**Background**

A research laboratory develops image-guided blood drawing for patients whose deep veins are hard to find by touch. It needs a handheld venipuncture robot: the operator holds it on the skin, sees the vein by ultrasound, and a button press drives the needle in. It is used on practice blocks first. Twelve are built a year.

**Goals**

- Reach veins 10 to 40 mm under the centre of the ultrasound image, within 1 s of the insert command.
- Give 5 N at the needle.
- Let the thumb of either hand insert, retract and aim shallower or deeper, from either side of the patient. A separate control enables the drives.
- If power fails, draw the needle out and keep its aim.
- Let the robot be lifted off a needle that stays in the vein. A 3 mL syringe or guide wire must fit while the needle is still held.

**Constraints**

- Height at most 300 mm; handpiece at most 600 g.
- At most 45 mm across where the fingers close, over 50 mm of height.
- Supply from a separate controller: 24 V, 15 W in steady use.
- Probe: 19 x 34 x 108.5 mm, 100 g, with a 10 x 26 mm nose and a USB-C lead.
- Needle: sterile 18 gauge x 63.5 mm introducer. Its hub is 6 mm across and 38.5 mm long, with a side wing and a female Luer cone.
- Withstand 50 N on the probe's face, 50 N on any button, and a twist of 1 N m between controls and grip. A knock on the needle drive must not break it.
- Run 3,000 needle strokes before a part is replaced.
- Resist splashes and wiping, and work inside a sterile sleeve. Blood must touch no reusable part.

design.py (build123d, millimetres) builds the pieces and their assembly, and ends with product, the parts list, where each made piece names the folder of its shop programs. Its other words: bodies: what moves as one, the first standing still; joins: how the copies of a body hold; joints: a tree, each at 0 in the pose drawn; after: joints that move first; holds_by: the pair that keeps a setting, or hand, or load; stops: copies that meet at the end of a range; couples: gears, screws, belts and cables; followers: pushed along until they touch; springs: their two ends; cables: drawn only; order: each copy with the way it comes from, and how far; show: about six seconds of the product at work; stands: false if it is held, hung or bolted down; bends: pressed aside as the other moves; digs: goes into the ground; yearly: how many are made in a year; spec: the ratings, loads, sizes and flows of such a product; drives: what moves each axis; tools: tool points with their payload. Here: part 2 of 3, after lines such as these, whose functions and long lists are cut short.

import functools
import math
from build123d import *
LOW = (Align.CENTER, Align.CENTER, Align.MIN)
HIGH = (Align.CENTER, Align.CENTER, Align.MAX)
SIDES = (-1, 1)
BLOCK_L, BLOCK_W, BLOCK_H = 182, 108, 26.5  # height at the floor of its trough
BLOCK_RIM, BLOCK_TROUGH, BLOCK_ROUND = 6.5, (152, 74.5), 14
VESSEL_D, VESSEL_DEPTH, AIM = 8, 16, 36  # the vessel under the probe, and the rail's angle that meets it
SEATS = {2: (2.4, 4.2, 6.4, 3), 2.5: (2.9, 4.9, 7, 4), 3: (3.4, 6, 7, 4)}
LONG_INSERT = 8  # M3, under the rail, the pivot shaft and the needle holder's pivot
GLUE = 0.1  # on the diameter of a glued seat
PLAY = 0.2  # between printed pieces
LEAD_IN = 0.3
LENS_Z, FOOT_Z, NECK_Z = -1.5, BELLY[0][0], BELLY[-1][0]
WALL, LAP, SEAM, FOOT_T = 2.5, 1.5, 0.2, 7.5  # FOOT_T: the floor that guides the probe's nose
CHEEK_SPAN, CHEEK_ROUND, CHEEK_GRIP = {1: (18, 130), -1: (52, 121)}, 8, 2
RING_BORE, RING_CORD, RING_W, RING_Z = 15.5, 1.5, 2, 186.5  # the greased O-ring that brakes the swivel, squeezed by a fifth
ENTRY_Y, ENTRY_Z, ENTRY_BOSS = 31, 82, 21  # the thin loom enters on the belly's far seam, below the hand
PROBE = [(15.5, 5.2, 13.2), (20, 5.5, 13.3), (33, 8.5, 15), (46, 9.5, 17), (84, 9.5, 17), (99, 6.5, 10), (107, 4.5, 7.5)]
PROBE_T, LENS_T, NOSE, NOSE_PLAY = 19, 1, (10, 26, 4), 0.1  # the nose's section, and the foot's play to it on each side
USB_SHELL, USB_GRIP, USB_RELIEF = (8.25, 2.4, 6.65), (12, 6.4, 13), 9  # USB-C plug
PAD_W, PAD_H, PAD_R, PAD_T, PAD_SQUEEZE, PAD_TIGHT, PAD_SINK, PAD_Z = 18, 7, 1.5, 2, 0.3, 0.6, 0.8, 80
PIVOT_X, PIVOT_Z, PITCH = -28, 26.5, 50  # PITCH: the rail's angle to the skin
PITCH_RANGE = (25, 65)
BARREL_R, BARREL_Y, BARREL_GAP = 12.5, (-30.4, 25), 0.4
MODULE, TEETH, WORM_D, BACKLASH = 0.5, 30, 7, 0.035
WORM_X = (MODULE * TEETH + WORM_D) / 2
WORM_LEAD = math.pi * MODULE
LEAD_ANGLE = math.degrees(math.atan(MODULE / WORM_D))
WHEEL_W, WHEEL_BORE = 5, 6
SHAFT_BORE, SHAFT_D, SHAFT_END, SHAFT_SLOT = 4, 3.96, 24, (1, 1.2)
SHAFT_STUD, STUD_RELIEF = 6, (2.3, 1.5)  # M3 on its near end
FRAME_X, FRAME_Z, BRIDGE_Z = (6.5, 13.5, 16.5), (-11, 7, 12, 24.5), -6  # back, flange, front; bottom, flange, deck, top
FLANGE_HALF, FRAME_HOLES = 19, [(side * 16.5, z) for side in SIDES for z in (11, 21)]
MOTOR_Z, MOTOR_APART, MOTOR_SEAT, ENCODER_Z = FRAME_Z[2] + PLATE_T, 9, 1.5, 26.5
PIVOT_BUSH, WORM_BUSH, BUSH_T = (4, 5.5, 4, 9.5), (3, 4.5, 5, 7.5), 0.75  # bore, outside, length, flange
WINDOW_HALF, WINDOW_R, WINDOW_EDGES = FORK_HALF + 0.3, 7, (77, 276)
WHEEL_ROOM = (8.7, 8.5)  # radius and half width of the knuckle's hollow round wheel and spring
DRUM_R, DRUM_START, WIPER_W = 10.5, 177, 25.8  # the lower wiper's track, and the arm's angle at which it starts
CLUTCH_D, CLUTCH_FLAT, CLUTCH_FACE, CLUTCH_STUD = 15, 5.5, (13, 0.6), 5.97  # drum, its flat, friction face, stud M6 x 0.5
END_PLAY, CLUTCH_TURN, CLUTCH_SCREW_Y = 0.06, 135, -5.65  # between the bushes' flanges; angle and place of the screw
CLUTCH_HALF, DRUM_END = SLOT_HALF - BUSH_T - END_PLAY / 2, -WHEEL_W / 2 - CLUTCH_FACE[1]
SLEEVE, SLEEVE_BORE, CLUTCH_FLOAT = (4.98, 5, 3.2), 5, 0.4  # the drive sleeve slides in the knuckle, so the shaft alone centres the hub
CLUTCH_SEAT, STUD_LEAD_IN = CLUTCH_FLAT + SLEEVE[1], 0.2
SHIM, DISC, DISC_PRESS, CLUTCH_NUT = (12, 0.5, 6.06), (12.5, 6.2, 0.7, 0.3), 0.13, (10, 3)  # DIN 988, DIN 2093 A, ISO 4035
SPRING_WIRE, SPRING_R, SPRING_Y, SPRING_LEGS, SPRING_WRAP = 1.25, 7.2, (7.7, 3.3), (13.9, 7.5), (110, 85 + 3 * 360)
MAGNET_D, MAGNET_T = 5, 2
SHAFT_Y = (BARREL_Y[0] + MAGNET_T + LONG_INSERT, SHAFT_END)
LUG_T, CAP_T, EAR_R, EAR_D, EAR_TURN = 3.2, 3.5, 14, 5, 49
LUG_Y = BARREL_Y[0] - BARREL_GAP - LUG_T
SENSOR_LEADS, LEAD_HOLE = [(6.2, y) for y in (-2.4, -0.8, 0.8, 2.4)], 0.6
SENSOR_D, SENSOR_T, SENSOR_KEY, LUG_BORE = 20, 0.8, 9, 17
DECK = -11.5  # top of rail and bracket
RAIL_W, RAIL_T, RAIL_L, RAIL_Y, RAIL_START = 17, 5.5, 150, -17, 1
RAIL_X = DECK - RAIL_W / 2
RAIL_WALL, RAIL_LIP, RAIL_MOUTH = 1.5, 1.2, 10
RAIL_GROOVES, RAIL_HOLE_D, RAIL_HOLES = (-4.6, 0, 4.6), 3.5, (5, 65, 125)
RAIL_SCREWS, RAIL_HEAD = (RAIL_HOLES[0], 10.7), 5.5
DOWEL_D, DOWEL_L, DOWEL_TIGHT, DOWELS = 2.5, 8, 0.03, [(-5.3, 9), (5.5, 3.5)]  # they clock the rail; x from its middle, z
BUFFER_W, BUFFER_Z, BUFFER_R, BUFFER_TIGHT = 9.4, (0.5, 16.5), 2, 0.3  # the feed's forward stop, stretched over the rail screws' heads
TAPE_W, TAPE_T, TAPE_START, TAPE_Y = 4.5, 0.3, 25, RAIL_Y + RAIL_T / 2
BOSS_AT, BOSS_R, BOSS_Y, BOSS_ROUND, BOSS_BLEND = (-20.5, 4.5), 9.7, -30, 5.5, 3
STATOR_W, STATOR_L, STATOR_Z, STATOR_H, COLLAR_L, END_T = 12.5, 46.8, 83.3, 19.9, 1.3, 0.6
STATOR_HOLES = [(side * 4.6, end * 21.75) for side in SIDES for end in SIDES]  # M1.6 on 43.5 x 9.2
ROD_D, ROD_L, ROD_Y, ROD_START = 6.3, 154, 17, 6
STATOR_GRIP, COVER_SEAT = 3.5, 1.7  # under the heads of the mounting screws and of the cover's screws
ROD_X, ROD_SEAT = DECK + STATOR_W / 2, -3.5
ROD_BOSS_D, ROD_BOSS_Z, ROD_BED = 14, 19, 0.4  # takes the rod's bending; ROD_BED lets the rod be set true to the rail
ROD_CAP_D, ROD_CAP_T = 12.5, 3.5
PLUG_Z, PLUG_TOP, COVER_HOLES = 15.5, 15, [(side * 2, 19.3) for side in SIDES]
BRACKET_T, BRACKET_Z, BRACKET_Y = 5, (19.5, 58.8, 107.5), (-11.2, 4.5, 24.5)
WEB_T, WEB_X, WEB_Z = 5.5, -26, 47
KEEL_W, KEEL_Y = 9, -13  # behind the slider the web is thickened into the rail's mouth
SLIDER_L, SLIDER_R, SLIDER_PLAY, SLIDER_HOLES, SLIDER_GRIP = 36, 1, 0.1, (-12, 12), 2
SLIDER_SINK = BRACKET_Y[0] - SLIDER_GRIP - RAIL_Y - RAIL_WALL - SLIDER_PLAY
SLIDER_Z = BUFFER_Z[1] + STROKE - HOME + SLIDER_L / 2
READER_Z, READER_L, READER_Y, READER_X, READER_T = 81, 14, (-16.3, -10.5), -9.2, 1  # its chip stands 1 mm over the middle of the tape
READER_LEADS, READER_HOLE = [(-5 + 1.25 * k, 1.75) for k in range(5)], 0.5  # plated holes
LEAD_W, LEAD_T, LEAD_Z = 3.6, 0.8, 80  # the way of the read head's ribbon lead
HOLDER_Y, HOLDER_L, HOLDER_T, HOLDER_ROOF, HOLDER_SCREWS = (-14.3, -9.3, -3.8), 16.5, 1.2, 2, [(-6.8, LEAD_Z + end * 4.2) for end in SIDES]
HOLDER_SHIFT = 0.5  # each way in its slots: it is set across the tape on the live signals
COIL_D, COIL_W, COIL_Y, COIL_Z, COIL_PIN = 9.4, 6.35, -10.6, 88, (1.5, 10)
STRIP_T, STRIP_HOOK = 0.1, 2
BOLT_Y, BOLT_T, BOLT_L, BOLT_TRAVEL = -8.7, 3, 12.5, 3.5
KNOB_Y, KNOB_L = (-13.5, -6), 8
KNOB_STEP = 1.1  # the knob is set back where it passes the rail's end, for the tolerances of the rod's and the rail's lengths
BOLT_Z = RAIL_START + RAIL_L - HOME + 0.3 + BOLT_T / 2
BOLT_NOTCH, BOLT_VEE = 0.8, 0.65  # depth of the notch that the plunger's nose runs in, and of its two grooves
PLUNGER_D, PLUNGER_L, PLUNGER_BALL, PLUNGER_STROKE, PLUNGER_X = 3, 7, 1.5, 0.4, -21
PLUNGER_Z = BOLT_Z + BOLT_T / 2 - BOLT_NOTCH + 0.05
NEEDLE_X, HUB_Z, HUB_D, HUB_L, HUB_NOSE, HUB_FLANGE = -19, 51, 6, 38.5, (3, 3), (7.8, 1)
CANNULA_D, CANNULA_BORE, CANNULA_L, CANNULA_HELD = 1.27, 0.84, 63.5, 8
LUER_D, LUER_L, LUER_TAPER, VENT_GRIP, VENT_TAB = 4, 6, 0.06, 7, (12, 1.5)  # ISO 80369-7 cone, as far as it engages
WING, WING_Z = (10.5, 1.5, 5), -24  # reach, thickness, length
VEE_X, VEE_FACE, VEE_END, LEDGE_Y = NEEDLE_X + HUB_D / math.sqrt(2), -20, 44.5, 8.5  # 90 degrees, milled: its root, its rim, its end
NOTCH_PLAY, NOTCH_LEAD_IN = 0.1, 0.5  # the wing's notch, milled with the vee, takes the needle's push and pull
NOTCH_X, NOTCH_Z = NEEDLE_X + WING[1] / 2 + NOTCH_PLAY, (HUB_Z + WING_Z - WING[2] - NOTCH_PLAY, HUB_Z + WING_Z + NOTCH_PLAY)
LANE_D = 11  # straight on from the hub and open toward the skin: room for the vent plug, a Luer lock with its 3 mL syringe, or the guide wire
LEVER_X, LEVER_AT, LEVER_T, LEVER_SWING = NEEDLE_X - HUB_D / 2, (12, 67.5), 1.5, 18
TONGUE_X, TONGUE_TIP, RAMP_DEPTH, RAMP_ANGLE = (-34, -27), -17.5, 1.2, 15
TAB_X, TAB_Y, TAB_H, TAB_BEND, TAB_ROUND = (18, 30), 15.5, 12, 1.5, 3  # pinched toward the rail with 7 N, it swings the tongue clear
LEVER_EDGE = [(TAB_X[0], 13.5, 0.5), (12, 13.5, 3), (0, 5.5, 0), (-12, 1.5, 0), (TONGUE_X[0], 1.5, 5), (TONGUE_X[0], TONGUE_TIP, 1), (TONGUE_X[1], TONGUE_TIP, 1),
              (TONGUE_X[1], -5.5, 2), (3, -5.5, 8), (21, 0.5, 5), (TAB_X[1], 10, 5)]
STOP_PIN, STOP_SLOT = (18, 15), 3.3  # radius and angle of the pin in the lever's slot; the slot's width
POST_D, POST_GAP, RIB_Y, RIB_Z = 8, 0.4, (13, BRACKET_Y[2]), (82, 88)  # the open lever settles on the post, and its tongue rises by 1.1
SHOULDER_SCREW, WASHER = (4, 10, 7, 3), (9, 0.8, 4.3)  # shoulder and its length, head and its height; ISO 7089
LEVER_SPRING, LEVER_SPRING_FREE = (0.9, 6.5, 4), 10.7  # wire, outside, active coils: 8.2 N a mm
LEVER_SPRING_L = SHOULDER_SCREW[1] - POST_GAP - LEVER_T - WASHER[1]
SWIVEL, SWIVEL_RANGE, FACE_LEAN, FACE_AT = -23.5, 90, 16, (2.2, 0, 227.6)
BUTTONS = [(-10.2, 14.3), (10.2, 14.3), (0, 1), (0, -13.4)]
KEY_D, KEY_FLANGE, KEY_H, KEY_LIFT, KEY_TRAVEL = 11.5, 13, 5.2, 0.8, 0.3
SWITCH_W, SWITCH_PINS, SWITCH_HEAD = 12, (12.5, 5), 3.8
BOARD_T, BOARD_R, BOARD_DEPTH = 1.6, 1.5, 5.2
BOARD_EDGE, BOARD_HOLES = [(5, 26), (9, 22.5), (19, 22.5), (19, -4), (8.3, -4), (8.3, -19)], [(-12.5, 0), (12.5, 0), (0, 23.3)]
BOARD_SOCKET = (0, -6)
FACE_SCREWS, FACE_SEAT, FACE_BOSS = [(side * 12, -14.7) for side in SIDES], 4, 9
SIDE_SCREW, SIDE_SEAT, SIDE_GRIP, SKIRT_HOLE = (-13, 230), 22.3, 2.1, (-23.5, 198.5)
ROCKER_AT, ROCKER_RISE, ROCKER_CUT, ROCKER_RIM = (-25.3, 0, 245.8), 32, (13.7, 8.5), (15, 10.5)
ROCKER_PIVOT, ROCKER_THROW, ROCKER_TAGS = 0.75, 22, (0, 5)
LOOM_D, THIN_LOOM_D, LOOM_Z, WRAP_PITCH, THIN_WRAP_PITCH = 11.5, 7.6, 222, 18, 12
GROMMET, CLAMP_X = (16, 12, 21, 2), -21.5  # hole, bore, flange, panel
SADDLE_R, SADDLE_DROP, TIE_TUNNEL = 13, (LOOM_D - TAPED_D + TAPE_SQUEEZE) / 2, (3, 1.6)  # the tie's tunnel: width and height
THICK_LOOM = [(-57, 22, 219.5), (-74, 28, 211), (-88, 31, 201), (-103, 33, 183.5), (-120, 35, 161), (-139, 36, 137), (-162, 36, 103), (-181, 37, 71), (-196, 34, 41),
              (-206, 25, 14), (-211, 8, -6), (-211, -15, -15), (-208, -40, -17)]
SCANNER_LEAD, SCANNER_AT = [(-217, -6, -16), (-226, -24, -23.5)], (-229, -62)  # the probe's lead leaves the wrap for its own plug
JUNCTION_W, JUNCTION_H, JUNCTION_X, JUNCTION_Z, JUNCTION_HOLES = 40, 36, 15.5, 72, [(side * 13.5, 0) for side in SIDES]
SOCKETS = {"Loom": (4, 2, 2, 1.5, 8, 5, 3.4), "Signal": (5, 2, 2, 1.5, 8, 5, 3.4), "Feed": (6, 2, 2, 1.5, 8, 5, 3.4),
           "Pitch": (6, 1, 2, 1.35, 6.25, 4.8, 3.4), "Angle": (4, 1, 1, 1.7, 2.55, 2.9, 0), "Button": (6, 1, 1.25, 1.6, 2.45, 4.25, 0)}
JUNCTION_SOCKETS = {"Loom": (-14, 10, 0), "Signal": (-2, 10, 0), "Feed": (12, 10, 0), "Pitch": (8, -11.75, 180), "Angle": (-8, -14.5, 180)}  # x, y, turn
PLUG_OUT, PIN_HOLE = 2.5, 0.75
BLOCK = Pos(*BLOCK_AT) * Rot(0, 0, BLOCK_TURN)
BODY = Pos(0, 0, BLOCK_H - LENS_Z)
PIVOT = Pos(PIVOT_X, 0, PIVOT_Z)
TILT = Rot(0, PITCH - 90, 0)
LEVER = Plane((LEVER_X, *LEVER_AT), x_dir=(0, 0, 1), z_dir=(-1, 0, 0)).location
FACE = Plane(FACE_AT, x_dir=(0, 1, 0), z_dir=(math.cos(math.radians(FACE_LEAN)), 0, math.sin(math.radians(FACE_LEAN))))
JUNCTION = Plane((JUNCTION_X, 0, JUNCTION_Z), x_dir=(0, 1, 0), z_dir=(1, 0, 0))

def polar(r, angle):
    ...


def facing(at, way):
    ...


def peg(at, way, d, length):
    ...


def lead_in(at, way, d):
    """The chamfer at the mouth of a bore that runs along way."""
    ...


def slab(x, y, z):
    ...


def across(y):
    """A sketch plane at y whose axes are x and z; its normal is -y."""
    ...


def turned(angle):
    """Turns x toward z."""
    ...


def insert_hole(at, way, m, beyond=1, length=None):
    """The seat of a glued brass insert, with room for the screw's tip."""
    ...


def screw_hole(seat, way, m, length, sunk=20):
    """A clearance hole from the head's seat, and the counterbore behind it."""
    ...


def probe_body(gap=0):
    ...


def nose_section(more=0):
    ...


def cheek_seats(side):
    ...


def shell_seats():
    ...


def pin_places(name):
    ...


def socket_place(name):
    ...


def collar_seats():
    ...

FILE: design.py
@functools.cache
def make_worm_wheel():
    """Axis z. The clutch holds it by its two sides."""
    r = MODULE * TEETH / 2
    base, root, tip = r * math.cos(math.radians(20)), r - 1.25 * MODULE, r + MODULE
    involute = lambda radius: math.tan(math.acos(base / radius)) - math.acos(base / radius)
    half = lambda radius: math.degrees((WORM_LEAD - BACKLASH) / (4 * r) + involute(r) - involute(max(radius, base + 1e-6)))
    twist = math.degrees(WHEEL_W * math.tan(math.radians(LEAD_ANGLE)) / r)

    def teeth(z, turn):
        edges, at = [], lambda radius, angle: (*polar(radius, angle + turn), z)
        for k in range(TEETH):
            a, b = 360 * k / TEETH, 360 * (k + 1) / TEETH
            edges += [Edge.make_three_point_arc(*[at(q, a - half(q)) for q in (root, r, tip)]),
                      Edge.make_three_point_arc(at(tip, a - half(tip)), at(tip, a), at(tip, a + half(tip))),
                      Edge.make_three_point_arc(*[at(q, a + half(q)) for q in (tip, r, root)]),
                      Edge.make_three_point_arc(at(root, a + half(root)), at(root, (a + b) / 2), at(root, b - half(root)))]
        return Wire(edges)

    rim = Solid.make_loft([teeth(side * WHEEL_W / 2, side * twist / 2) for side in SIDES], ruled=True)
    with BuildPart() as wheel:
        add(rim)
        Hole(WHEEL_BORE / 2)
        add([lead_in((0, 0, side * WHEEL_W / 2), (0, 0, -side), WHEEL_BORE) for side in SIDES], mode=Mode.SUBTRACT)
    return wheel.part


def clutch_outline():
    """Radius and height of the clutch hub, from the stud's end to the drum's."""
    stud, face, drum = CLUTCH_STUD / 2, CLUTCH_FACE[0] / 2, CLUTCH_D / 2
    return [(stud - LEAD_IN, CLUTCH_HALF), (stud, CLUTCH_HALF - LEAD_IN), (stud, -WHEEL_W / 2), (face, -WHEEL_W / 2), (face, DRUM_END), (drum, DRUM_END),
            (drum, LEAD_IN - CLUTCH_HALF), (drum - LEAD_IN, -CLUTCH_HALF)]


def make_clutch_hub():
    """Axis z, measured as the arm's y. Its flat, at +x, carries the drive sleeve; its ends locate the arm between the bushes' flanges."""
    with BuildPart() as hub:
        with BuildSketch(Plane.XZ):
            Polygon((0, -CLUTCH_HALF), (0, CLUTCH_HALF), *clutch_outline(), align=None)
        revolve(axis=Axis.Z)
        Hole(SHAFT_BORE / 2)
        add([lead_in((0, 0, -CLUTCH_HALF), (0, 0, 1), SHAFT_BORE), lead_in((0, 0, CLUTCH_HALF + LEAD_IN - STUD_LEAD_IN), (0, 0, -1), SHAFT_BORE)], mode=Mode.SUBTRACT)
        add(slab((CLUTCH_FLAT, CLUTCH_D), (-CLUTCH_D, CLUTCH_D), (-CLUTCH_HALF, DRUM_END)), mode=Mode.SUBTRACT)
        add(peg((0, 0, CLUTCH_SCREW_Y), (1, 0, 0), 3, CLUTCH_D), mode=Mode.SUBTRACT)  # M3
    return hub.part


def make_drive_sleeve():
    """Screwed fast on the hub's flat, it takes the torque to the knuckle's reamed hole and is free along its own axis"""
    outside, length, bore = SLEEVE
    with BuildPart() as sleeve:
        Cylinder(outside / 2, length, align=LOW)
        chamfer(sleeve.edges().filter_by(GeomType.CIRCLE), STUD_LEAD_IN)
        Hole(bore / 2)
    return sleeve.part


def shaft_outline():
    """Radius and height of the pivot shaft, from the stud's tip to the slotted end."""
    (near, far), r, (relief, width) = SHAFT_Y, SHAFT_D / 2, STUD_RELIEF
    return [(1.5 - LEAD_IN, near - SHAFT_STUD), (1.5, near - SHAFT_STUD + LEAD_IN), (1.5, near - width), (relief / 2, near - width), (relief / 2, near),
            (r - LEAD_IN, near), (r, near + LEAD_IN), (r, far - LEAD_IN), (r - LEAD_IN, far)]


def make_pivot_shaft():
    """Axis z, measured as the arm's y. It carries no torque, and is screwed in to its shoulder."""
    with BuildPart() as shaft:
        with BuildSketch(Plane.XZ):
            Polygon((0, SHAFT_END), (0, SHAFT_Y[0] - SHAFT_STUD), *shaft_outline(), align=None)
        revolve(axis=Axis.Z)
        with Locations((0, 0, SHAFT_END)):
            Box(2 * SHAFT_D, *SHAFT_SLOT, align=HIGH, mode=Mode.SUBTRACT)
    return shaft.part


# ---- Arm

def rail_boss():
    """The rounded boss that carries the rail; its flanks run into the barrel."""
    centre, big = Vector(BOSS_AT), BARREL_R - 0.15
    heading, spread = math.degrees(math.atan2(centre.Y, centre.X)), math.degrees(math.acos((big - BOSS_R) / centre.length))
    nose = [centre + Vector(polar(BOSS_R, heading + a)) for a in (-spread, 0, spread)]
    with BuildPart() as boss:
        with BuildSketch(across(RAIL_Y)):
            with BuildLine():
                ThreePointArc(*nose)
                Polyline(nose[2], *[Vector(polar(big, heading + a)) for a in (spread, -spread)], nose[0])
            make_face()
        extrude(amount=RAIL_Y - BOSS_Y, dir=(0, -1, 0))
        fillet(boss.faces().sort_by(Axis.Y)[0].edges().sort_by(Axis.X)[:-1], BOSS_ROUND)
    return boss.part


def leg_grooves():
    """They keep the torsion spring wound up in the knuckle; the fixed leg leaves its groove's end as the arm goes on"""
    angles = (SPRING_WRAP[0] - 90 + PITCH_RANGE[1] + 2, SPRING_WRAP[1] - 90 + PITCH)
    return [turned(angle) * slab((0, SPRING_R + SPRING_WIRE / 2), (y - 0.8, y + 0.8), (0, way * (leg + 0.5))) for angle, y, leg, way in zip(angles, SPRING_Y, SPRING_LEGS, SIDES)]


@functools.cache
def make_knuckle():
    boss = rail_boss()
    near, far = BARREL_Y
    first, last = (a - 90 + PITCH for a in WINDOW_EDGES)
    with BuildPart() as knuckle:
        add(peg((0, near, 0), (0, 1, 0), 2 * BARREL_R, far - near))
        fillet(knuckle.edges().sort_by(Axis.Y)[-1], 2)
        add(boss)
        fillet([edge for edge in knuckle.edges() if near + 0.1 < edge.center().Y < RAIL_Y - 0.1 and abs(math.hypot((edge @ 0.5).X, (edge @ 0.5).Z) - BARREL_R) < 0.01], BOSS_BLEND)
        add(slab((-20, DECK + 0.5), (RAIL_Y, BRACKET_Y[1] + 2.5), (-15, 15)), mode=Mode.SUBTRACT)  # flat that rail and bracket pass
        add(peg((ROD_X, ROD_Y, 0), (0, 0, 1), ROD_BOSS_D, ROD_BOSS_Z))
        chamfer(knuckle.edges().sort_by(Axis.Z)[-1], 1.2)
        with BuildSketch(Plane.XZ):  # window for the fork; its edges meet the frame 3 degrees past each end of the range
            Circle(WINDOW_R)
            Polygon((0, 0), polar(20, last), polar(20, last + 55), polar(20, first - 55), polar(20, first), align=None)
        extrude(amount=WINDOW_HALF, both=True, mode=Mode.SUBTRACT)
        with BuildSketch(Plane.XZ):  # the lower wiper's track
            Polygon((0, 0), polar(20, DRUM_START), polar(20, last + 5), align=None)
            Circle(DRUM_R, mode=Mode.SUBTRACT)
        extrude(amount=WINDOW_HALF, both=True, mode=Mode.SUBTRACT)
        with BuildSketch(Plane.XZ):
            Circle(WHEEL_ROOM[0])
        extrude(amount=WHEEL_ROOM[1], both=True, mode=Mode.SUBTRACT)
        for side in SIDES:  # cheeks of the drive sleeve's hole, clear of the hub's flat
            add(turned(CLUTCH_TURN) * slab((CLUTCH_FLAT + CLUTCH_FLOAT, WHEEL_ROOM[0] + 0.5), (-WHEEL_ROOM[1], DRUM_END - PLAY), (side * 1.5, side * CLUTCH_FLAT)))
        seat = (CLUTCH_SEAT - CLUTCH_FLOAT, CLUTCH_SCREW_Y, 0)
        cuts = [peg((0, near, 0), (0, 1, 0), SHAFT_BORE, far - near),
                lead_in((0, far, 0), (0, -1, 0), SHAFT_BORE), lead_in((0, -WINDOW_HALF, 0), (0, -1, 0), SHAFT_BORE),
                peg((0, near, 0), (0, 1, 0), MAGNET_D + GLUE, MAGNET_T),
                *insert_hole((0, near + MAGNET_T, 0), (0, 1, 0), 3, length=LONG_INSERT),
                *[turned(CLUTCH_TURN) * cut for cut in (peg(seat, (-1, 0, 0), SLEEVE_BORE, SLEEVE[1]), peg(seat, (1, 0, 0), SEATS[3][1] + 0.5, 5))], *leg_grooves(),
                peg((ROD_X, ROD_Y, ROD_START), (0, 0, 1), ROD_D + ROD_BED, ROD_BOSS_Z),
                lead_in((ROD_X, ROD_Y, ROD_BOSS_Z), (0, 0, -1), ROD_D + ROD_BED),
                *screw_hole((ROD_X, ROD_Y, ROD_SEAT), (0, 0, 1), 2, 12),
                *[cut for z in RAIL_SCREWS for cut in insert_hole((RAIL_X, RAIL_Y, z), (0, -1, 0), 3, 0.5, LONG_INSERT)],
                *[peg((RAIL_X + x, RAIL_Y, z), (0, -1, 0), DOWEL_D - DOWEL_TIGHT, DOWEL_L - RAIL_WALL + 0.5) for x, z in DOWELS]]
        for cut in cuts:
            add(cut, mode=Mode.SUBTRACT)
    return knuckle.part


def rail_outline():
    """The channel's section about the middle of its back, with the grooves that run along it."""
    half, inner, mouth, under = RAIL_W / 2, RAIL_W / 2 - RAIL_WALL, RAIL_MOUTH / 2, RAIL_T - RAIL_LIP
    back = [p for g in RAIL_GROOVES for p in ((g - 0.35, 0), (g, 0.3), (g + 0.35, 0))]
    right = [(half - 0.3, 0), (half, 0.3), (half, RAIL_T - 0.3), (half - 0.3, RAIL_T), (mouth, RAIL_T), (mouth, under), (inner, under), (inner, RAIL_WALL)]
    return back + right + [(-x, y) for x, y in right[::-1]]


def make_rail():
    with BuildPart() as rail:
        with BuildSketch(Plane.XY.offset(RAIL_START)):
            Polygon(*rail_outline(), align=None)
        extrude(amount=RAIL_L)
        for z in (*RAIL_HOLES, RAIL_SCREWS[1]):
            add(peg((0, -1, z), (0, 1, 0), RAIL_HOLE_D, 3), mode=Mode.SUBTRACT)
        for x, z in DOWELS:
            add(peg((x, -1, z), (0, 1, 0), DOWEL_D, 3), mode=Mode.SUBTRACT)
    return rail.part


def make_feed_buffer():
    """Lies in the rail, with x along it"""
    (low, high), (first, second) = BUFFER_Z, RAIL_SCREWS
    with BuildPart() as buffer:
        with BuildSketch():
            with Locations(((low + high) / 2, 0)):
                RectangleRounded(high - low, BUFFER_W, BUFFER_R)
            with Locations(((first + second) / 2, 0)):
                SlotCenterToCenter(second - first, RAIL_HEAD - BUFFER_TIGHT, mode=Mode.SUBTRACT)
        extrude(amount=PAD_T)
    return buffer.part


def make_rod_cap():
    with BuildPart() as cap:
        Cylinder(ROD_CAP_D / 2, ROD_CAP_T, align=LOW)
        chamfer(cap.edges().filter_by(GeomType.CIRCLE), 0.3)
        Hole(1.1)
    return cap.part


# ---- Carriage

def slider_sizes():
    """Width and thickness of the slider's head, width of its stem, and its whole height."""
    return (RAIL_W - 2 * RAIL_WALL - 2 * SLIDER_PLAY, RAIL_T - RAIL_LIP - RAIL_WALL - 2 * SLIDER_PLAY,
            RAIL_MOUTH - 0.6, BRACKET_Y[0] - RAIL_Y - RAIL_WALL - SLIDER_PLAY)


def make_slider():
    """Lies along x with its back on z = 0."""
    head_w, head_t, stem_w, high = slider_sizes()
    with BuildPart() as slider:
        with BuildSketch():
            RectangleRounded(SLIDER_L, head_w, SLIDER_R)
        extrude(amount=head_t)
        Box(SLIDER_L, stem_w, high, align=LOW)
        with Locations(*[(x, 0) for x in SLIDER_HOLES]):
            Cylinder(2.1, SLIDER_SINK, align=LOW, mode=Mode.SUBTRACT)
            Hole(1.1)
    return slider.part


def stop_pin_place():
    """On the rib's face, with z toward the skin."""
    return LEVER * Pos(*polar(*STOP_PIN))


@functools.cache
def make_bracket():
    (low, step, top), (near, narrow, wide), under = BRACKET_Z, BRACKET_Y, DECK - BRACKET_T
    lane, lead, rim, bolt = LANE_D / 2, (LEAD_Z - LEAD_W / 2, LEAD_Z + LEAD_W / 2), VEE_X - VEE_FACE, BOLT_T / 2 + PLAY
    post, (front, rear), pin = (LEVER_X + POST_GAP, *LEVER_AT), NOTCH_Z, stop_pin_place().position
    with BuildPart() as bracket:
        with BuildSketch(Plane.YZ.offset(under)):
            Polygon((near, low), (narrow, low), (narrow, step), (wide, step), (wide, top), (near, top), align=None)
        extrude(amount=BRACKET_T)
        with BuildSketch(Plane.XY.offset(low)):  # block for the vee, with a ledge for the wing's notch
            Polygon((under, near), (DECK - 1, narrow), (under - 0.5, LEDGE_Y), (VEE_FACE, LEDGE_Y), (VEE_FACE, near), align=None)
        extrude(amount=VEE_END - low)
        add(slab((VEE_FACE, under), (near, near + WEB_T), (VEE_END, WEB_Z)))
        add(slab((WEB_X, under), (near, near + WEB_T), (WEB_Z, top)))  # web that the slider is screwed to
        add(slab((RAIL_X - KEEL_W / 2, RAIL_X + KEEL_W / 2), (KEEL_Y, near), (lead[1], top)))
        add([peg(post, (1, 0, 0), POST_D, under - post[0]), slab((LEVER_X, under), RIB_Y, RIB_Z)])  # the needle holder's post and rib
        with BuildSketch(Plane.XY.offset(low)):  # the vee
            Polygon((VEE_X, 0), (VEE_FACE, rim), (VEE_FACE, -rim), align=None)
        extrude(amount=VEE_END - low, mode=Mode.SUBTRACT)
        with BuildSketch(across(0)):  # the wing's notch
            Polygon((NOTCH_X, front), (NOTCH_X, rear), (VEE_FACE + NOTCH_LEAD_IN, rear), (VEE_FACE, rear + NOTCH_LEAD_IN),
                    (VEE_FACE, front - NOTCH_LEAD_IN), (VEE_FACE + NOTCH_LEAD_IN, front), align=None)
        extrude(amount=-LEDGE_Y, mode=Mode.SUBTRACT)
        cuts = [peg((NEEDLE_X, 0, VEE_END), (0, 0, 1), LANE_D, top - VEE_END),  # the lane behind the Luer cone
                peg((NEEDLE_X, 0, lead[0]), (0, 0, 1), LANE_D + 2 * LEAD_T, LEAD_W),  # the read head's lead is glued into this groove round the lane
                slab((under - 1, DECK), (near, near + LEAD_T + 0.6), lead),
                slab((2 * RAIL_X - under, under), (KEEL_Y, -lane), (lead[0], COIL_Z + COIL_D / 2 + 1)),  # window for the return spring
                peg((WEB_X, COIL_Y, COIL_Z), (1, 0, 0), COIL_PIN[0] + GLUE, RAIL_X + COIL_PIN[1] / 2 - WEB_X),
                slab((WEB_X, WEB_X + BOLT_L + PLAY), (BOLT_Y - bolt, BOLT_Y + bolt), (BOLT_Z - BOLT_T / 2, BOLT_Z + bolt + PLAY)),  # the plunger keeps the bolt on its front wall
                peg(pin, (1, 0, 0), DOWEL_D + GLUE, DOWEL_L - LEVER_T - 0.5),
                *insert_hole((PLUNGER_X, BOLT_Y, top), (0, 0, -1), 3, 2), *insert_hole(post, (1, 0, 0), 3, 0.1, LONG_INSERT)]
        for y, z in STATOR_HOLES:
            cuts += [peg((DECK, ROD_Y + y, STATOR_Z + z), (-1, 0, 0), 1.8, 6), peg((DECK - STATOR_GRIP, ROD_Y + y, STATOR_Z + z), (-1, 0, 0), 3.2, 4)]
        for z in SLIDER_HOLES:
            cuts += insert_hole((RAIL_X, near, SLIDER_Z + z), (0, 1, 0), 2)
        for y, z in HOLDER_SCREWS:
            cuts += insert_hole((DECK, y, z), (-1, 0, 0), 2, 0.5)
        for cut in cuts:
            add(cut, mode=Mode.SUBTRACT)
    return bracket.part


def make_reader_holder():
    ends, back = (READER_Z - HOLDER_L / 2, READER_Z + HOLDER_L / 2), READER_X + READER_T
    near, wall, far = HOLDER_Y
    leads, row = (READER_Z + READER_LEADS[0][0] - 1, READER_Z + READER_LEADS[-1][0] + 1), sum(READER_Y) / 2 + READER_LEADS[0][1]
    with BuildPart() as holder:
        add(slab((DECK, DECK + HOLDER_T), (READER_Y[1], far), ends))
        add(slab((DECK, READER_X), (READER_Y[1], wall), ends))
        add(slab((READER_X, back + HOLDER_ROOF), (near, wall), ends))
        add(slab((READER_X, back), (near, READER_Y[1]), (READER_Z - READER_L / 2 - GLUE, READER_Z + READER_L / 2 + GLUE)), mode=Mode.SUBTRACT)
        add(slab((back, back + HOLDER_ROOF - 0.8), (row - 0.8, row + 0.8), leads), mode=Mode.SUBTRACT)  # room for the solder joints
        add(slab((DECK, READER_X), (READER_Y[1], wall), leads), mode=Mode.SUBTRACT)  # way of the lead
        with BuildSketch(Plane.YZ.offset(DECK)):
            with Locations(*HOLDER_SCREWS):
                SlotCenterToCenter(2 * HOLDER_SHIFT, SEATS[2][0])
        extrude(amount=HOLDER_T, mode=Mode.SUBTRACT)
    return holder.part


def lever_slot():
    """Centres of the slot's ends, which stop the lever on its pin."""
    r, angle = STOP_PIN
    play = math.degrees((STOP_SLOT - DOWEL_D) / 2 / r)
    return Vector(polar(r, angle + play)), Vector(polar(r, angle + LEVER_SWING - play))


def make_needle_holder():
    """In the lever's coordinates, shut. Its tongue slides under the hub on a ramp; friction on hub and rib keeps it shut or open"""
    (shut, opened), outer, run = lever_slot(), TAB_BEND + LEVER_T, RAMP_DEPTH / math.tan(math.radians(RAMP_ANGLE))
    with BuildPart() as holder:
        with BuildSketch() as plan:
            Polygon((TAB_X[1], TAB_Y), (TAB_X[0], TAB_Y), *[(x, y) for x, y, _ in LEVER_EDGE], align=None)
            for x, y, r in LEVER_EDGE:
                if r:
                    fillet(plan.vertices().sort_by_distance((x, y, 0))[0], r)
            Circle(SHOULDER_SCREW[0] / 2 + 0.1, mode=Mode.SUBTRACT)
            SlotCenterPoint((shut + opened) / 2, opened, STOP_SLOT, mode=Mode.SUBTRACT)
        extrude(amount=LEVER_T)
        with BuildSketch(Plane.YZ.offset(TAB_X[0])):
            with Locations((TAB_Y, outer)):
                Circle(outer)
                Circle(TAB_BEND, mode=Mode.SUBTRACT)
                Rectangle(outer, outer, align=(Align.MIN, Align.MAX), mode=Mode.INTERSECT)
            with Locations((TAB_Y + TAB_BEND, outer)):
                Rectangle(LEVER_T, TAB_H - outer, align=(Align.MIN, Align.MIN))
        extrude(amount=TAB_X[1] - TAB_X[0])
        fillet(holder.edges().filter_by(Axis.Y).group_by(Axis.Z)[-1], TAB_ROUND)
        with BuildSketch(Plane.YZ.offset(TONGUE_X[0])):
            Polygon((TONGUE_TIP, 0), (TONGUE_TIP + run, 0), (TONGUE_TIP, RAMP_DEPTH), align=None)
        extrude(amount=TONGUE_X[1] - TONGUE_X[0], mode=Mode.SUBTRACT)
    return holder.part


def make_holder_spring():
    wire, outside, _ = LEVER_SPRING
    with BuildPart() as spring:
        Cylinder(outside / 2, LEVER_SPRING_L, align=LOW)
        Hole(outside / 2 - wire)
    return spring.part

def make_park_bolt():
    """In the arm's coordinates, drawn back. The notch's end stops it on the plunger's nose"""
    neck, front, rear = WEB_X - BOLT_TRAVEL, BOLT_Z - BOLT_T / 2, BOLT_Z + BOLT_T / 2
    floor, sides = rear - BOLT_NOTCH, (BOLT_Y - BOLT_T / 2, BOLT_Y + BOLT_T / 2)
    with BuildPart() as bolt:
        add(slab((neck, neck + BOLT_L), sides, (front, rear)))
        chamfer(bolt.faces().sort_by(Axis.X)[-1].edges(), LEAD_IN)
        add(slab((neck - BOLT_T, neck), KNOB_Y, (front, front + KNOB_L)))
        fillet(bolt.edges().filter_by(Axis.X).group_by(Axis.Z)[-1], 2)
        add(slab((neck - BOLT_T, neck), (KNOB_Y[0], sides[0]), (front, front + KNOB_STEP)), mode=Mode.SUBTRACT)
        add(slab((PLUNGER_X + PLUNGER_D / 2, PLUNGER_X - BOLT_TRAVEL - PLUNGER_D / 2 - PLAY), sides, (floor, rear)), mode=Mode.SUBTRACT)
        with BuildSketch(across(BOLT_Y)):
            with Locations((PLUNGER_X, floor), (PLUNGER_X - BOLT_TRAVEL, floor)):
                RegularPolygon(BOLT_VEE, 4)
        extrude(amount=BOLT_T / 2, both=True, mode=Mode.SUBTRACT)
    return bolt.part


# ---- Boards

def button_outline():
    return BOARD_EDGE + [(-u, v) for u, v in BOARD_EDGE[::-1]]


def make_button_board():
    with BuildPart() as board:
        with BuildSketch() as plan:
            Polygon(*button_outline()[::-1], align=None)
            fillet(plan.vertices(), BOARD_R)
            with Locations(*BOARD_HOLES):
                Circle(1.1, mode=Mode.SUBTRACT)
            with Locations(*BUTTONS), GridLocations(*SWITCH_PINS, 2, 2):
                Circle(0.6, mode=Mode.SUBTRACT)
        extrude(amount=BOARD_T)
    return board.part


def make_junction_board():
    with BuildPart() as board:
        with BuildSketch():
            RectangleRounded(JUNCTION_W, JUNCTION_H, BOARD_R)
            with Locations(*JUNCTION_HOLES):
                Circle(1.1, mode=Mode.SUBTRACT)
            for name in JUNCTION_SOCKETS:
                if SOCKETS[name][-1]:
                    with Locations(socket_place(name)), Locations(*pin_places(name)):
                        Circle(PIN_HOLE / 2, mode=Mode.SUBTRACT)
        extrude(amount=BOARD_T)
    return board.part


def make_angle_board():
    with BuildPart() as board:
        with BuildSketch():
            Circle(SENSOR_D / 2)
            split(bisect_by=Plane.XZ.offset(-SENSOR_KEY), keep=Keep.TOP)
            with Locations(*SENSOR_LEADS):
                Circle(LEAD_HOLE / 2, mode=Mode.SUBTRACT)
        extrude(amount=SENSOR_T)
    return board.part


def make_reader_board():
    with BuildPart() as board:
        Box(READER_L, READER_Y[1] - READER_Y[0], READER_T, align=LOW)
        with Locations(*READER_LEADS):
            Hole(READER_HOLE / 2)
    return board.part


# ---- Bought units

def make_feed_stator():
    """Axis z; the cover's side is +x."""
    with BuildPart() as stator:
        Box(STATOR_W, STATOR_W, STATOR_L - 2 * END_T)
        Hole(ROD_D / 2 + 0.03)
        for y, z in STATOR_HOLES:
            add(peg((-STATOR_W / 2, y, z), (1, 0, 0), 1.6, 2), mode=Mode.SUBTRACT)
    return stator.part


def make_stator_end():
    """End plate with its sleeve bearing; the stator's end is on z = 0."""
    with BuildPart() as end:
        Cylinder(6.2, COLLAR_L, align=LOW)
        chamfer(end.edges().sort_by(Axis.Z)[-1], 0.3)
        Box(STATOR_W, STATOR_W, END_T, align=HIGH)
        Hole(ROD_D / 2 + 0.03)
    return end.part


def make_feed_cover():
    base, crest, end = STATOR_W / 2, STATOR_H - STATOR_W / 2, STATOR_L / 2
    with BuildPart() as cover:
        with BuildSketch(Plane.XZ):
            with BuildLine():
                Polyline((base + 3, -end), (base, -end), (base, end), (base + 3, end), (base + 3, PLUG_Z + 2.5), (base + 4.4, PLUG_Z + 2.5), (base + 4.4, PLUG_Z - 2.6), (crest, PLUG_Z - 2.6))
                ThreePointArc((crest, PLUG_Z - 2.6), (crest - 1.2, -5), (base + 3, -end))
            make_face()
        extrude(amount=base, both=True)
        with BuildSketch(Plane.XY):
            Polygon((base, -base), (base + 2, -base), (crest, -3.4), (crest, 3.4), (base + 2, base), (base, base), align=None)
        extrude(amount=end, both=True, mode=Mode.INTERSECT)
        for y, z in STATOR_HOLES:
            add(peg((base + COVER_SEAT, y, z), (1, 0, 0), 3.6, 4), mode=Mode.SUBTRACT)
        for y, z in COVER_HOLES:
            add(peg((base + 1.5, y, z), (1, 0, 0), 0.8, 4), mode=Mode.SUBTRACT)
    return cover.part


def make_cover_screw():
    with BuildPart() as screw:
        Cylinder(1.4, 1.2, align=LOW)
        fillet(screw.edges().sort_by(Axis.Z)[-1], 0.4)
        with Locations((0, 0, 1.2)):
            Box(4, 0.4, 1, rotation=(0, 0, 40), mode=Mode.SUBTRACT)
    return screw.part


def make_feed_plug():
    with BuildPart() as plug:
        add(slab((STATOR_W / 2 + 4.4, PLUG_TOP), (-4.2, 4.2), (PLUG_Z - 2.3, PLUG_Z + 2.3)))
        for side in SIDES:
            add(slab((STATOR_W / 2 + 5, PLUG_TOP - 1), (-4.5, -3.9), (PLUG_Z + side * 0.6, PLUG_Z + side * 1.4)), mode=Mode.SUBTRACT)
    return plug.part


def make_feed_rod():
    with BuildPart() as rod:
        Cylinder(ROD_D / 2, ROD_L, align=LOW)
        chamfer(rod.edges().filter_by(GeomType.CIRCLE), 0.2)
        with Locations((0, 0, 0), (0, 0, ROD_L)):
            Cylinder(1, 6, mode=Mode.SUBTRACT)
    return rod.part


def make_scale_tape():
    with BuildPart() as tape:
        Box(TAPE_T, TAPE_W, RAIL_START + RAIL_L - TAPE_START, align=(Align.MIN, Align.CENTER, Align.MIN))
    return tape.part


def make_gearmotor():
    """N20 with encoder: the front plate on z = 0, the motor below it, the screws along x."""
    with BuildPart() as motor:
        Box(12, 10, 1.5, align=HIGH)
        with Locations((0, 0, -8), (0, 0, -26)):
            Box(12, 10, 1, align=HIGH)  # back plate and encoder board
        with Locations((4.9, -3.9, -0.5), (-4.9, 3.9, -0.5)):
            Cylinder(1, 8, align=HIGH)
        with Locations((-1.8, -1.8, -8.2)):
            Cylinder(2.9, 3.2, align=LOW)
        Cylinder(2, 0.8, align=LOW)
        Cylinder(1.53, 4, mode=Mode.SUBTRACT)
        with GridLocations(MOTOR_APART, 0, 2, 1):
            Cylinder(0.8, 4, mode=Mode.SUBTRACT)
        with BuildSketch(Plane.XY.offset(-9)):
            Circle(6)
            Rectangle(13, 10, mode=Mode.INTERSECT)
        extrude(amount=-15)
        with Locations((0, 0, -24)):
            Cylinder(2.5, 1, align=HIGH)
            Cylinder(0.5, 6, align=HIGH)
            with GridLocations(8, 0, 2, 1):
                Box(0.4, 1.8, 3, align=HIGH)
        with Locations((0, 0, -32)):
            Cylinder(3.8, 3, align=LOW)
    return motor.part


def make_gearmotor_shaft():
    with BuildPart() as shaft:
        with Locations((0, 0, -4.5)):
            Cylinder(1.5, 14.5, align=LOW)
        with BuildSketch(Plane.XY.offset(-4.5)):  # the last gear
            Circle(3.3)
            with PolarLocations(3.5, 22):
                Rectangle(0.9, 0.5)
        extrude(amount=2.8)
        add(slab((-2, 2), (1, 2), (1, 11)), mode=Mode.SUBTRACT)
    return shaft.part


def make_bush(bore, outside, length, flange):
    with BuildPart() as bush:
        Cylinder(outside / 2, length - BUSH_T, align=HIGH)
        chamfer(bush.edges().sort_by(Axis.Z)[0], 0.3)
        Cylinder(flange / 2, BUSH_T, align=LOW)
        Hole(bore / 2)
    return bush.part


def make_probe():
    body = probe_body()
    with BuildPart() as probe:
        add(body)
        with BuildSketch(Plane.XY.offset(LENS_Z + LENS_T)):
            RectangleRounded(*NOSE)
        extrude(amount=PROBE[0][0] - LENS_Z - LENS_T)
        with BuildSketch(Plane.XY.offset(PROBE[-1][0])):  # USB-C socket; its spring fingers grip the plug
            SlotOverall(USB_SHELL[0], USB_SHELL[1] - 0.06, rotation=90)
        extrude(amount=-USB_SHELL[2], mode=Mode.SUBTRACT)
    return probe.part


def make_probe_plug():
    """USB-C; the grip's front is on z = 0, and the lead leaves toward +z."""
    with BuildPart() as plug:
        with BuildSketch():
            SlotOverall(*USB_SHELL[:2], rotation=90)
        extrude(amount=-USB_SHELL[2])
        with BuildSketch():
            RectangleRounded(*USB_GRIP[:2], 2, rotation=90)
        extrude(amount=USB_GRIP[2])
        with Locations((0, 0, USB_GRIP[2])):
            Cone(3, 2.4, USB_RELIEF, align=LOW)
    return plug.part


def make_probe_lens():
    with BuildPart() as lens:
        with BuildSketch():
            RectangleRounded(*nose_section(-1))
        extrude(amount=LENS_T)
        fillet(lens.faces().sort_by(Axis.Z)[0].edges(), 0.9)
    return lens.part


def make_needle_hub():
    """Flash chamber with a finger wing; its mouth, a female Luer cone, is on z = 0."""
    mouth, r, (nose, taper), (flange, thick) = (LUER_D + LUER_L * LUER_TAPER) / 2, HUB_D / 2, HUB_NOSE, HUB_FLANGE
    floor, chamber = CANNULA_HELD - HUB_L, mouth - 5 * LUER_TAPER
    with BuildPart() as hub:
        with BuildSketch(Plane.XZ):
            Polygon((mouth, 0), (flange / 2, 0), (flange / 2, -thick), (r, -thick), (r, taper - HUB_L), (nose / 2, -HUB_L), (CANNULA_D / 2, -HUB_L),
                    (CANNULA_D / 2, floor), (chamber, floor + 2), (chamber, -10), align=None)
        revolve(axis=Axis.Z)
        add(slab((-WING[1] / 2, WING[1] / 2), (r - 0.5, WING[0]), (WING_Z - WING[2], WING_Z)))
    return hub.part


def make_vent_plug():
    """Lets the air out of the flash chamber and seals when blood reaches it; it is pushed off by its tab for the guide wire."""
    with BuildPart() as plug:
        Cone(LUER_D / 2, (LUER_D + (LUER_L + 1) * LUER_TAPER) / 2, LUER_L + 1, align=HIGH)
        Cylinder(HUB_D / 2, VENT_GRIP, align=LOW)
        add(slab((-VENT_TAB[0], 0), (-VENT_TAB[1] / 2, VENT_TAB[1] / 2), (0, VENT_GRIP)))
        Hole(0.5)  # the porous core
    return plug.part


def make_cannula():
    tip = -HUB_L - CANNULA_L
    with BuildPart() as cannula:
        with Locations((0, 0, tip)):
            Cylinder(CANNULA_D / 2, CANNULA_L + CANNULA_HELD, align=LOW)
            Cylinder(CANNULA_BORE / 2, CANNULA_L + CANNULA_HELD, align=LOW, mode=Mode.SUBTRACT)
        split(bisect_by=Plane((-CANNULA_D / 2, 0, tip - 0.1), z_dir=(-math.cos(math.radians(17)), 0, math.sin(math.radians(17)))))  # bevel
    return cannula.part


def make_switch_body():
    with BuildPart() as body:
        Box(SWITCH_W, SWITCH_W, 3.5, align=LOW)
        with Locations((0, 0, 3.5)):
            Cylinder(3.5, 2.6, mode=Mode.SUBTRACT)
        with Locations((0, 0, 1.3)), GridLocations(*SWITCH_PINS, 2, 2):
            Box(0.3, 1, 4.8, align=HIGH)
        with Locations((0, 0, 1.3)), GridLocations(0, SWITCH_PINS[1], 1, 2):
            Box(SWITCH_PINS[0], 1, 0.3, align=HIGH)
    return body.part


def make_switch_plunger():
    with BuildPart() as plunger:
        with Locations((0, 0, 2.2 + KEY_TRAVEL)):
            Cylinder(3.4, 2.1 - KEY_TRAVEL, align=LOW)
        with Locations((0, 0, 4.3)):
            Box(SWITCH_HEAD, SWITCH_HEAD, 3, align=LOW)
    return plunger.part


def make_key_cap():
    """Its flange lies on z = 0."""
    socket = 4.3 - BOARD_DEPTH - KEY_LIFT
    with BuildPart() as cap:
        Cylinder(KEY_D / 2, KEY_H, align=LOW)
        fillet(cap.edges().sort_by(Axis.Z)[-1], 0.8)
        Cylinder(KEY_FLANGE / 2, 1.4, align=LOW)
        fillet(cap.edges().filter_by(GeomType.CIRCLE).group_by(SortBy.RADIUS)[-1].sort_by(Axis.Z)[-1], 0.4)
        with Locations((0, 0, socket)):
            Cylinder(3.2, -socket, align=LOW)
            Box(SWITCH_HEAD - 0.06, SWITCH_HEAD - 0.06, 3, align=LOW, mode=Mode.SUBTRACT)
    return cap.part


def make_rocker_housing():
    long, wide = 13.5, ROCKER_CUT[1]
    with BuildPart() as housing:
        Box(*ROCKER_RIM, 1.5, align=LOW)
        fillet(housing.edges().filter_by(Axis.Z), 1)
        chamfer(housing.faces().sort_by(Axis.Z)[-1].edges(), 0.5)
        Box(long - 0.3, wide - 0.3, 10.5, align=HIGH)
        with BuildSketch(Plane.XZ):  # snap wedges
            Polygon((long / 2 - 0.2, -1.5), (long / 2 + 0.55, -2.4), (long / 2 - 0.2, -6.8), align=None)
            mirror(about=Plane.YZ)
        extrude(amount=1.9, both=True)
        with Locations((0, 0, -4)):
            Box(long - 2.3, wide - 1.7, 10, align=LOW, mode=Mode.SUBTRACT)
        add(peg((0, -3.85, ROCKER_PIVOT), (0, 1, 0), 1.3, 7.7), mode=Mode.SUBTRACT)
        with Locations(*[(x, 0, -10.5) for x in ROCKER_TAGS]):
            Box(0.8, 2.8, 6, align=HIGH)
    return housing.part


def make_rocker():
    with BuildPart() as rocker:
        with BuildSketch(Plane.XZ):
            with Locations(Location((0, ROCKER_PIVOT), -ROCKER_THROW / 2)):
                Circle(5.45)
                Polygon((0, 1.05), (-5.45, 2.1), (-5.45, -2), (5.45, -2), (5.45, 2.1), align=None, mode=Mode.INTERSECT)
        extrude(amount=3.25, both=True)
        add(peg((0, -3.8, ROCKER_PIVOT), (0, 1, 0), 1.2, 7.6))
    return rocker.part


def socket_room(name):
    pins, _, pitch, back, mouth, high, _ = SOCKETS[name]
    half = (pins - 1) * pitch / 2 + 1.3
    return (-half, half), (mouth - 0.6 * (back + mouth), mouth), (0.6, high - 0.6)


def make_socket(name):
    """Side entry, on the board's face at z = 0, its mouth toward +y."""
    back, mouth, high, pin = SOCKETS[name][3:]
    x, y, z = socket_room(name)
    with BuildPart() as socket:
        add(slab((x[0] - 0.65, x[1] + 0.65), (-back, mouth), (0, high)))
        add([slab(x, y, z), slab((-1.5, 1.5), y, (1, high))], mode=Mode.SUBTRACT)  # room and keyway
        if pin:
            with Locations(*pin_places(name)):
                Box(0.5, 0.5, pin, align=HIGH)
    return socket.part


def make_plug(name):
    x, y, z = socket_room(name)
    with BuildPart() as plug:
        add(slab(x, (y[0], y[1] + PLUG_OUT), z))
        add(slab((-1.4, 1.4), (y[0], y[1] + PLUG_OUT), (1, z[1] + 0.5)))  # key
    return plug.part


def make_grommet(hole, bore, flange, panel, slit=False):
    with BuildPart() as grommet:
        with Locations((0, 0, 1), (0, 0, -panel - 1)):
            Cylinder(flange / 2, 2)
        fillet(grommet.edges().filter_by(GeomType.CIRCLE), 0.8)
        Cylinder(hole / 2, panel, align=HIGH)
        Hole(bore / 2)
        if slit:
            Box(flange, 0.1, 20, align=(Align.MIN, Align.CENTER, Align.CENTER), mode=Mode.SUBTRACT)
    return grommet.part


def make_cable_tie(loom):
    """Round a loom along z; its head is at +x."""
    with BuildPart() as tie:
        Cylinder(loom / 2 + 1, 2.5)
        with Locations((loom / 2 + 2, 0)):
            Box(3.6, 5, 4.7)
        Hole(loom / 2)
    return tie.part


def make_loom_plug():
    with BuildPart() as plug:
        with BuildSketch(Plane.XZ):
            Polygon((0, 0), (7, 0), (9, 14), (9, 34), (11, 34), (11, 48), (8, 48), (8, 55), (7, 55), (7, 48), (0, 48), align=None)
        revolve(axis=Axis.Z)
    return plug.part


def make_plunger():
    """Ball plunger's sleeve; its nose is on z = 0."""
    with BuildPart() as plunger:
        Cylinder(PLUNGER_D / 2, PLUNGER_L, align=HIGH)
        chamfer(plunger.edges().filter_by(GeomType.CIRCLE), 0.24)
        Cylinder(0.72, 0.1, align=HIGH, mode=Mode.SUBTRACT)  # rolled in, keeps the ball
        with Locations((0, 0, -0.1)):
            Cylinder(PLUNGER_BALL / 2 + 0.05, 4.2, align=HIGH, mode=Mode.SUBTRACT)
        with Locations((0, 0, -PLUNGER_L)):
            Box(4, 0.4, 1, mode=Mode.SUBTRACT)
    return plunger.part


def make_plunger_ball():
    with BuildPart() as ball:
        with Locations((0, 0, PLUNGER_STROKE - PLUNGER_BALL / 2)):
            Sphere(PLUNGER_BALL / 2)
    return ball.part


def strip_ends():
    """Where the return spring's strip leaves its coil, and where it is hooked over the rail's end."""
    return (RAIL_X, COIL_Y - COIL_D / 2, COIL_Z), (RAIL_X, COIL_Y - COIL_D / 2, RAIL_START + RAIL_L)


def make_spring_strip():
    """The drawn-out end of the return spring, in the arm's coordinates."""
    (_, y, start), (_, _, end) = strip_ends()
    with BuildPart() as strip:
        with BuildSketch(Plane.YZ.offset(RAIL_X)):
            Polygon((y, start), (y, end + STRIP_T), (RAIL_Y - STRIP_T, end + STRIP_T), (RAIL_Y - STRIP_T, end - STRIP_HOOK), (RAIL_Y, end - STRIP_HOOK), (RAIL_Y, end),
                    (y - STRIP_T, end), (y - STRIP_T, start), align=None)
        extrude(amount=COIL_W / 2, both=True)
    return strip.part


def spring_path():
    """Tip of the fixed leg, points round the coil, tip of the moving leg."""
    (first, last), (outer, inner), count = SPRING_WRAP, SPRING_Y, 40
    coil = [(turned(first + (last - first) * k / count) * Pos(SPRING_R, outer + (inner - outer) * k / count, 0)).position for k in range(count + 1)]
    tips = [(turned(angle) * Pos(SPRING_R, y, way * leg)).position for angle, y, leg, way in zip(SPRING_WRAP, SPRING_Y, SPRING_LEGS, SIDES)]
    return tips[0], coil, tips[1]


def make_torsion_spring():
    start, coil, end = spring_path()
    with BuildPart() as spring:
        with BuildLine() as wire:
            Line(start, coil[0])
            Spline(*coil, tangents=((coil[0] - start).normalized(), (end - coil[-1]).normalized()), tangent_scalars=(1, 1))
            Line(coil[-1], end)
        with BuildSketch(Plane(start, z_dir=coil[0] - start)):
            Circle(SPRING_WIRE / 2)
        sweep(path=wire.line)
    return spring.part


def make_practice_block():
    """Gel, with its vessel and the two punctures that the needle makes."""
    high, inward = BLOCK_H + BLOCK_RIM, BLOCK.inverse() * BODY
    with BuildPart() as block:
        with BuildSketch(Plane.YZ) as section:
            Rectangle(BLOCK_W, high, align=(Align.CENTER, Align.MIN))
            fillet(section.vertices(), BLOCK_ROUND)
        extrude(amount=BLOCK_L / 2, both=True)
        fillet([edge for face in block.faces().filter_by(Axis.X) for edge in face.edges()], 7)
        with BuildSketch(Plane.XY.offset(BLOCK_H)):
            RectangleRounded(*BLOCK_TROUGH, 8)
        extrude(amount=BLOCK_RIM + 1, taper=-50, mode=Mode.SUBTRACT)
        under = (inward * Pos(0, 0, LENS_Z - VESSEL_DEPTH)).position
        add(peg((13 - BLOCK_L / 2, under.Y, under.Z), (1, 0, 0), VESSEL_D, BLOCK_L - 26), mode=Mode.SUBTRACT)
        for angle in (PITCH, AIM):
            add(inward * PIVOT * Rot(0, angle - 90, 0) * peg((NEEDLE_X, 0, 0), (0, 0, -1), CANNULA_D + 0.2, 80), mode=Mode.SUBTRACT)
    return block.part


# ---- Standard parts

@functools.cache
def make_cap_screw(m, length):
    head, key = {1.6: (3, 1.5), 2: (3.8, 1.5), 2.5: (4.5, 2), 3: (RAIL_HEAD, 2.5)}[m]
    with BuildPart() as screw:
        Cylinder(head / 2, m, align=LOW)
        chamfer(screw.edges().sort_by(Axis.Z)[-1], 0.08 * m)
        Cylinder(m / 2, length, align=HIGH)
        chamfer(screw.edges().sort_by(Axis.Z)[0], 0.12 * m)
        with BuildSketch(Plane.XY.offset(m)):
            RegularPolygon(key / 2, 6, major_radius=False)
        extrude(amount=-0.55 * m, mode=Mode.SUBTRACT)
    return screw.part


@functools.cache
def make_round_screw(m, length):
    """Pan head with a cross recess in M2, button head with a socket in M3."""
    head, high = {2: (4, 1.6), 3: (5.7, 1.65)}[m]
    with BuildPart() as screw:
        Cylinder(head / 2, high, align=LOW)
        fillet(screw.edges().sort_by(Axis.Z)[-1], 0.22 * head)
        Cylinder(m / 2, length, align=HIGH)
        chamfer(screw.edges().sort_by(Axis.Z)[0], 0.12 * m)
        with BuildSketch(Plane.XY.offset(high)):
            if m == 2:
                Rectangle(2, 0.5)
                Rectangle(0.5, 2)
            else:
                RegularPolygon(1, 6, major_radius=False)
        extrude(amount=-0.9, mode=Mode.SUBTRACT)
    return screw.part


def make_shoulder_screw():
    """M3; its shoulder ends on z = 0."""
    d, length, head, high = SHOULDER_SCREW
    with BuildPart() as screw:
        with BuildSketch(Plane.XZ):
            Polygon((0, -7), (1.2, -7), (1.5, -6.7), (1.5, -1.5), (1.1, -1.5), (1.1, 0), (d / 2, 0), (d / 2, length), (head / 2, length),
                    (head / 2, length + high - 0.3), (head / 2 - 0.3, length + high), (0, length + high), align=None)
        revolve(axis=Axis.Z)
        with BuildSketch(Plane.XY.offset(length + high)):
            RegularPolygon(1, 6, major_radius=False)
        extrude(amount=-1.5, mode=Mode.SUBTRACT)
    return screw.part


def make_set_screw(m, length):
    with BuildPart() as screw:
        Cylinder(m / 2, length, align=HIGH)
        chamfer(screw.edges().sort_by(Axis.Z)[0], 0.12 * m)
        with BuildSketch():
            RegularPolygon(m / 4, 6, major_radius=False)
        extrude(amount=-1.2, mode=Mode.SUBTRACT)
    return screw.part


@functools.cache
def make_insert(m, length=None):
    """Bonded into the print: the glue fills its waist."""
    length = length or SEATS[m][3]
    with BuildPart() as insert:
        Cylinder((m + 1) / 2, length, align=HIGH)
        with BuildSketch(Plane.XY.offset(-length / 2)):
            Circle(m)
            Circle(m / 2 + 0.3, mode=Mode.SUBTRACT)
        extrude(amount=0.3, both=True, mode=Mode.SUBTRACT)
        Hole(m / 2)
    return insert.part


def make_disc_spring():
    """Unloaded, with its outer edge on z = 0."""
    outside, inside, thick, cone = DISC
    with BuildPart() as disc:
        with BuildSketch(Plane.XZ):
            Polygon((outside / 2, 0), (outside / 2, thick), (inside / 2, cone + thick), (inside / 2, cone), align=None)
        revolve(axis=Axis.Z)
    return disc.part


def make_clutch_nut():
    flats, high = CLUTCH_NUT
    with BuildPart() as nut:
        Cylinder(0.58 * flats, high, align=LOW)
        chamfer(nut.edges().filter_by(GeomType.CIRCLE), 0.7)
        with BuildSketch():
            RegularPolygon(flats / 2, 6, major_radius=False)
        extrude(amount=high, mode=Mode.INTERSECT)
        Hole(WHEEL_BORE / 2)
    return nut.part


def make_round(d, length, bore=0):
    """Dowel pin, magnet, washer, coil or wound tape, standing on z = 0."""
    with BuildPart() as part:
        Cylinder(d / 2, length, align=LOW)
        if bore:
            Hole(bore / 2)
        else:
            chamfer(part.edges().filter_by(GeomType.CIRCLE), 0.15)
    return part.part


def make_o_ring():
    with BuildPart() as ring:
        Torus((RING_BORE + RING_CORD) / 2, RING_CORD / 2)
    return ring.part


# ---- Places

GEAR = BODY * PIVOT
ARM = GEAR * TILT
HEAD = BODY * Rot(0, 0, SWIVEL)
PANEL = HEAD * FACE.location
SWITCHES = PANEL * Pos(0, 0, -BOARD_DEPTH)
BUTTON_SOCKET = SWITCHES * Pos(*BOARD_SOCKET, -BOARD_T) * Rot(0, 180, 0)
TERMINALS = BODY * JUNCTION.location * Pos(0, 0, BOARD_T)
WORM_TURN = 180 - (270 - PITCH) % (360 / TEETH) * TEETH  # brings a groove onto the wheel's nearest tooth
WORM = GEAR * Pos(WORM_X, 0, 0) * Rot(0, 0, WORM_TURN)
MOTOR = GEAR * Pos(WORM_X, 0, MOTOR_Z)
AXLE = ARM * Plane((0, 0, 0), x_dir=(-1, 0, 0), z_dir=(0, 1, 0)).location
CLUTCH = AXLE * Rot(0, 0, 180 - CLUTCH_TURN)
LUG = GEAR * across(LUG_Y).location * Rot(0, 0, EAR_TURN)
STATOR = ARM * Pos(ROD_X, ROD_Y, STATOR_Z)
NEEDLE = ARM * Pos(NEEDLE_X, 0, HUB_Z)
PLUNGER = ARM * facing((PLUNGER_X, BOLT_Y, PLUNGER_Z), (0, 0, -1))
POST = ARM * LEVER * Pos(0, 0, -POST_GAP)
ENTRY = BODY * Plane((0, ENTRY_Y, ENTRY_Z), x_dir=(0, 0, 1), z_dir=(0, 1, 0)).location
LOOM_PLUG = BODY * facing(THICK_LOOM[-1], (0.15, -1, 0))
PROBE_PLUGS = [BODY * Pos(0, 0, PROBE[-1][0]), Plane((*SCANNER_AT, USB_GRIP[1] / 2), x_dir=(0, 0, 1), z_dir=(0, 1, 0)).location]


def spot(place, *point):
    return (place * Pos(*point)).position


def aim(place, *way):
    return spot(place, *way) - place.position


X, Y, Z = Vector(1, 0, 0), Vector(0, 1, 0), Vector(0, 0, 1)
UP_RAIL, OFF_RAIL, FORWARD, OUT = aim(ARM, 0, 0, 1), aim(ARM, 1, 0, 0), aim(HEAD, 1, 0, 0), aim(PANEL, 0, 0, 1)
ARCH = BODY * Edge.make_spline([Vector(p) for p in THICK_LOOM])
TIES = [Plane(ARCH @ 0.01, x_dir=(ARCH % 0.01).cross((ARCH % 0.01).cross(Z)), z_dir=ARCH % 0.01).location, HEAD * Plane((CLAMP_X, 0, LOOM_Z - SADDLE_DROP), x_dir=Z, z_dir=X).location]

# Each screw with the insert that it goes into: the piece that holds the insert, the seat of the head with its z the way out, the grip
FASTENINGS = {
    "neck": [("Rear shell-1", BODY * facing(seat, X), seat.X + LAP) for m, seat in shell_seats() if m == 2.5],
    "foot": [("Rear shell-1", BODY * facing(seat, X), seat.X + LAP) for m, seat in shell_seats() if m == 2],
    "frame": [("Rear shell-1", GEAR * facing((FRAME_X[2], y, z), X), FRAME_X[2] - FRAME_X[1]) for y, z in FRAME_HOLES],
    "cap": [("Rear shell-1", LUG * Pos(side * EAR_R, 0, CAP_T - 1), CAP_T - 1) for side in SIDES],
    "rear cheek": [("Rear shell-1", BODY * facing(seat, -X), CHEEK_GRIP) for seat in cheek_seats(-1)],
    "front cheek": [("Front shell-1", BODY * facing(seat, X), CHEEK_GRIP) for seat in cheek_seats(1)],
    "junction": [("Front shell-1", TERMINALS * Pos(x, y), BOARD_T) for x, y in JUNCTION_HOLES],
    "buttons": [("Button housing-1", SWITCHES * facing((u, v, -BOARD_T), -Z), BOARD_T) for u, v in BOARD_HOLES],
    "face": [("Collar-1", PANEL * Pos(u, v, -FACE_SEAT), FACE_BOSS - FACE_SEAT) for u, v in FACE_SCREWS],
    "collar": [("Collar-1", HEAD * facing(seat, out), 0) for seat, out in collar_seats()],
    "cover": [("Head cover-1", HEAD * facing((SIDE_SCREW[0], hand * SIDE_SEAT, SIDE_SCREW[1]), Y * hand), SIDE_GRIP) for hand in SIDES],
    "slider": [("Bracket-1", ARM * facing((RAIL_X, BRACKET_Y[0] - SLIDER_GRIP, SLIDER_Z + z), -Y), SLIDER_GRIP) for z in SLIDER_HOLES],
    "reader": [("Bracket-1", ARM * facing((DECK + HOLDER_T, y, z), X), HOLDER_T) for y, z in HOLDER_SCREWS],
}
M2_INSERTS = [(host, seat * Pos(0, 0, -grip)) for use, group in FASTENINGS.items() if use != "neck" for host, seat, grip in group]
SCREW_USES = {"Screw M2x5": ("cap", "rear cheek", "front cheek", "collar", "cover", "slider"), "Screw M2x6": ("frame",), "Screw M2x8": ("face",),
              "Foot screw": ("foot",), "Neck screw": ("neck",), "Pan screw": ("junction", "buttons", "reader")}
SCREWS = {name: [(use, seat) for use in uses for _, seat, _ in FASTENINGS[use]] for name, uses in SCREW_USES.items()}
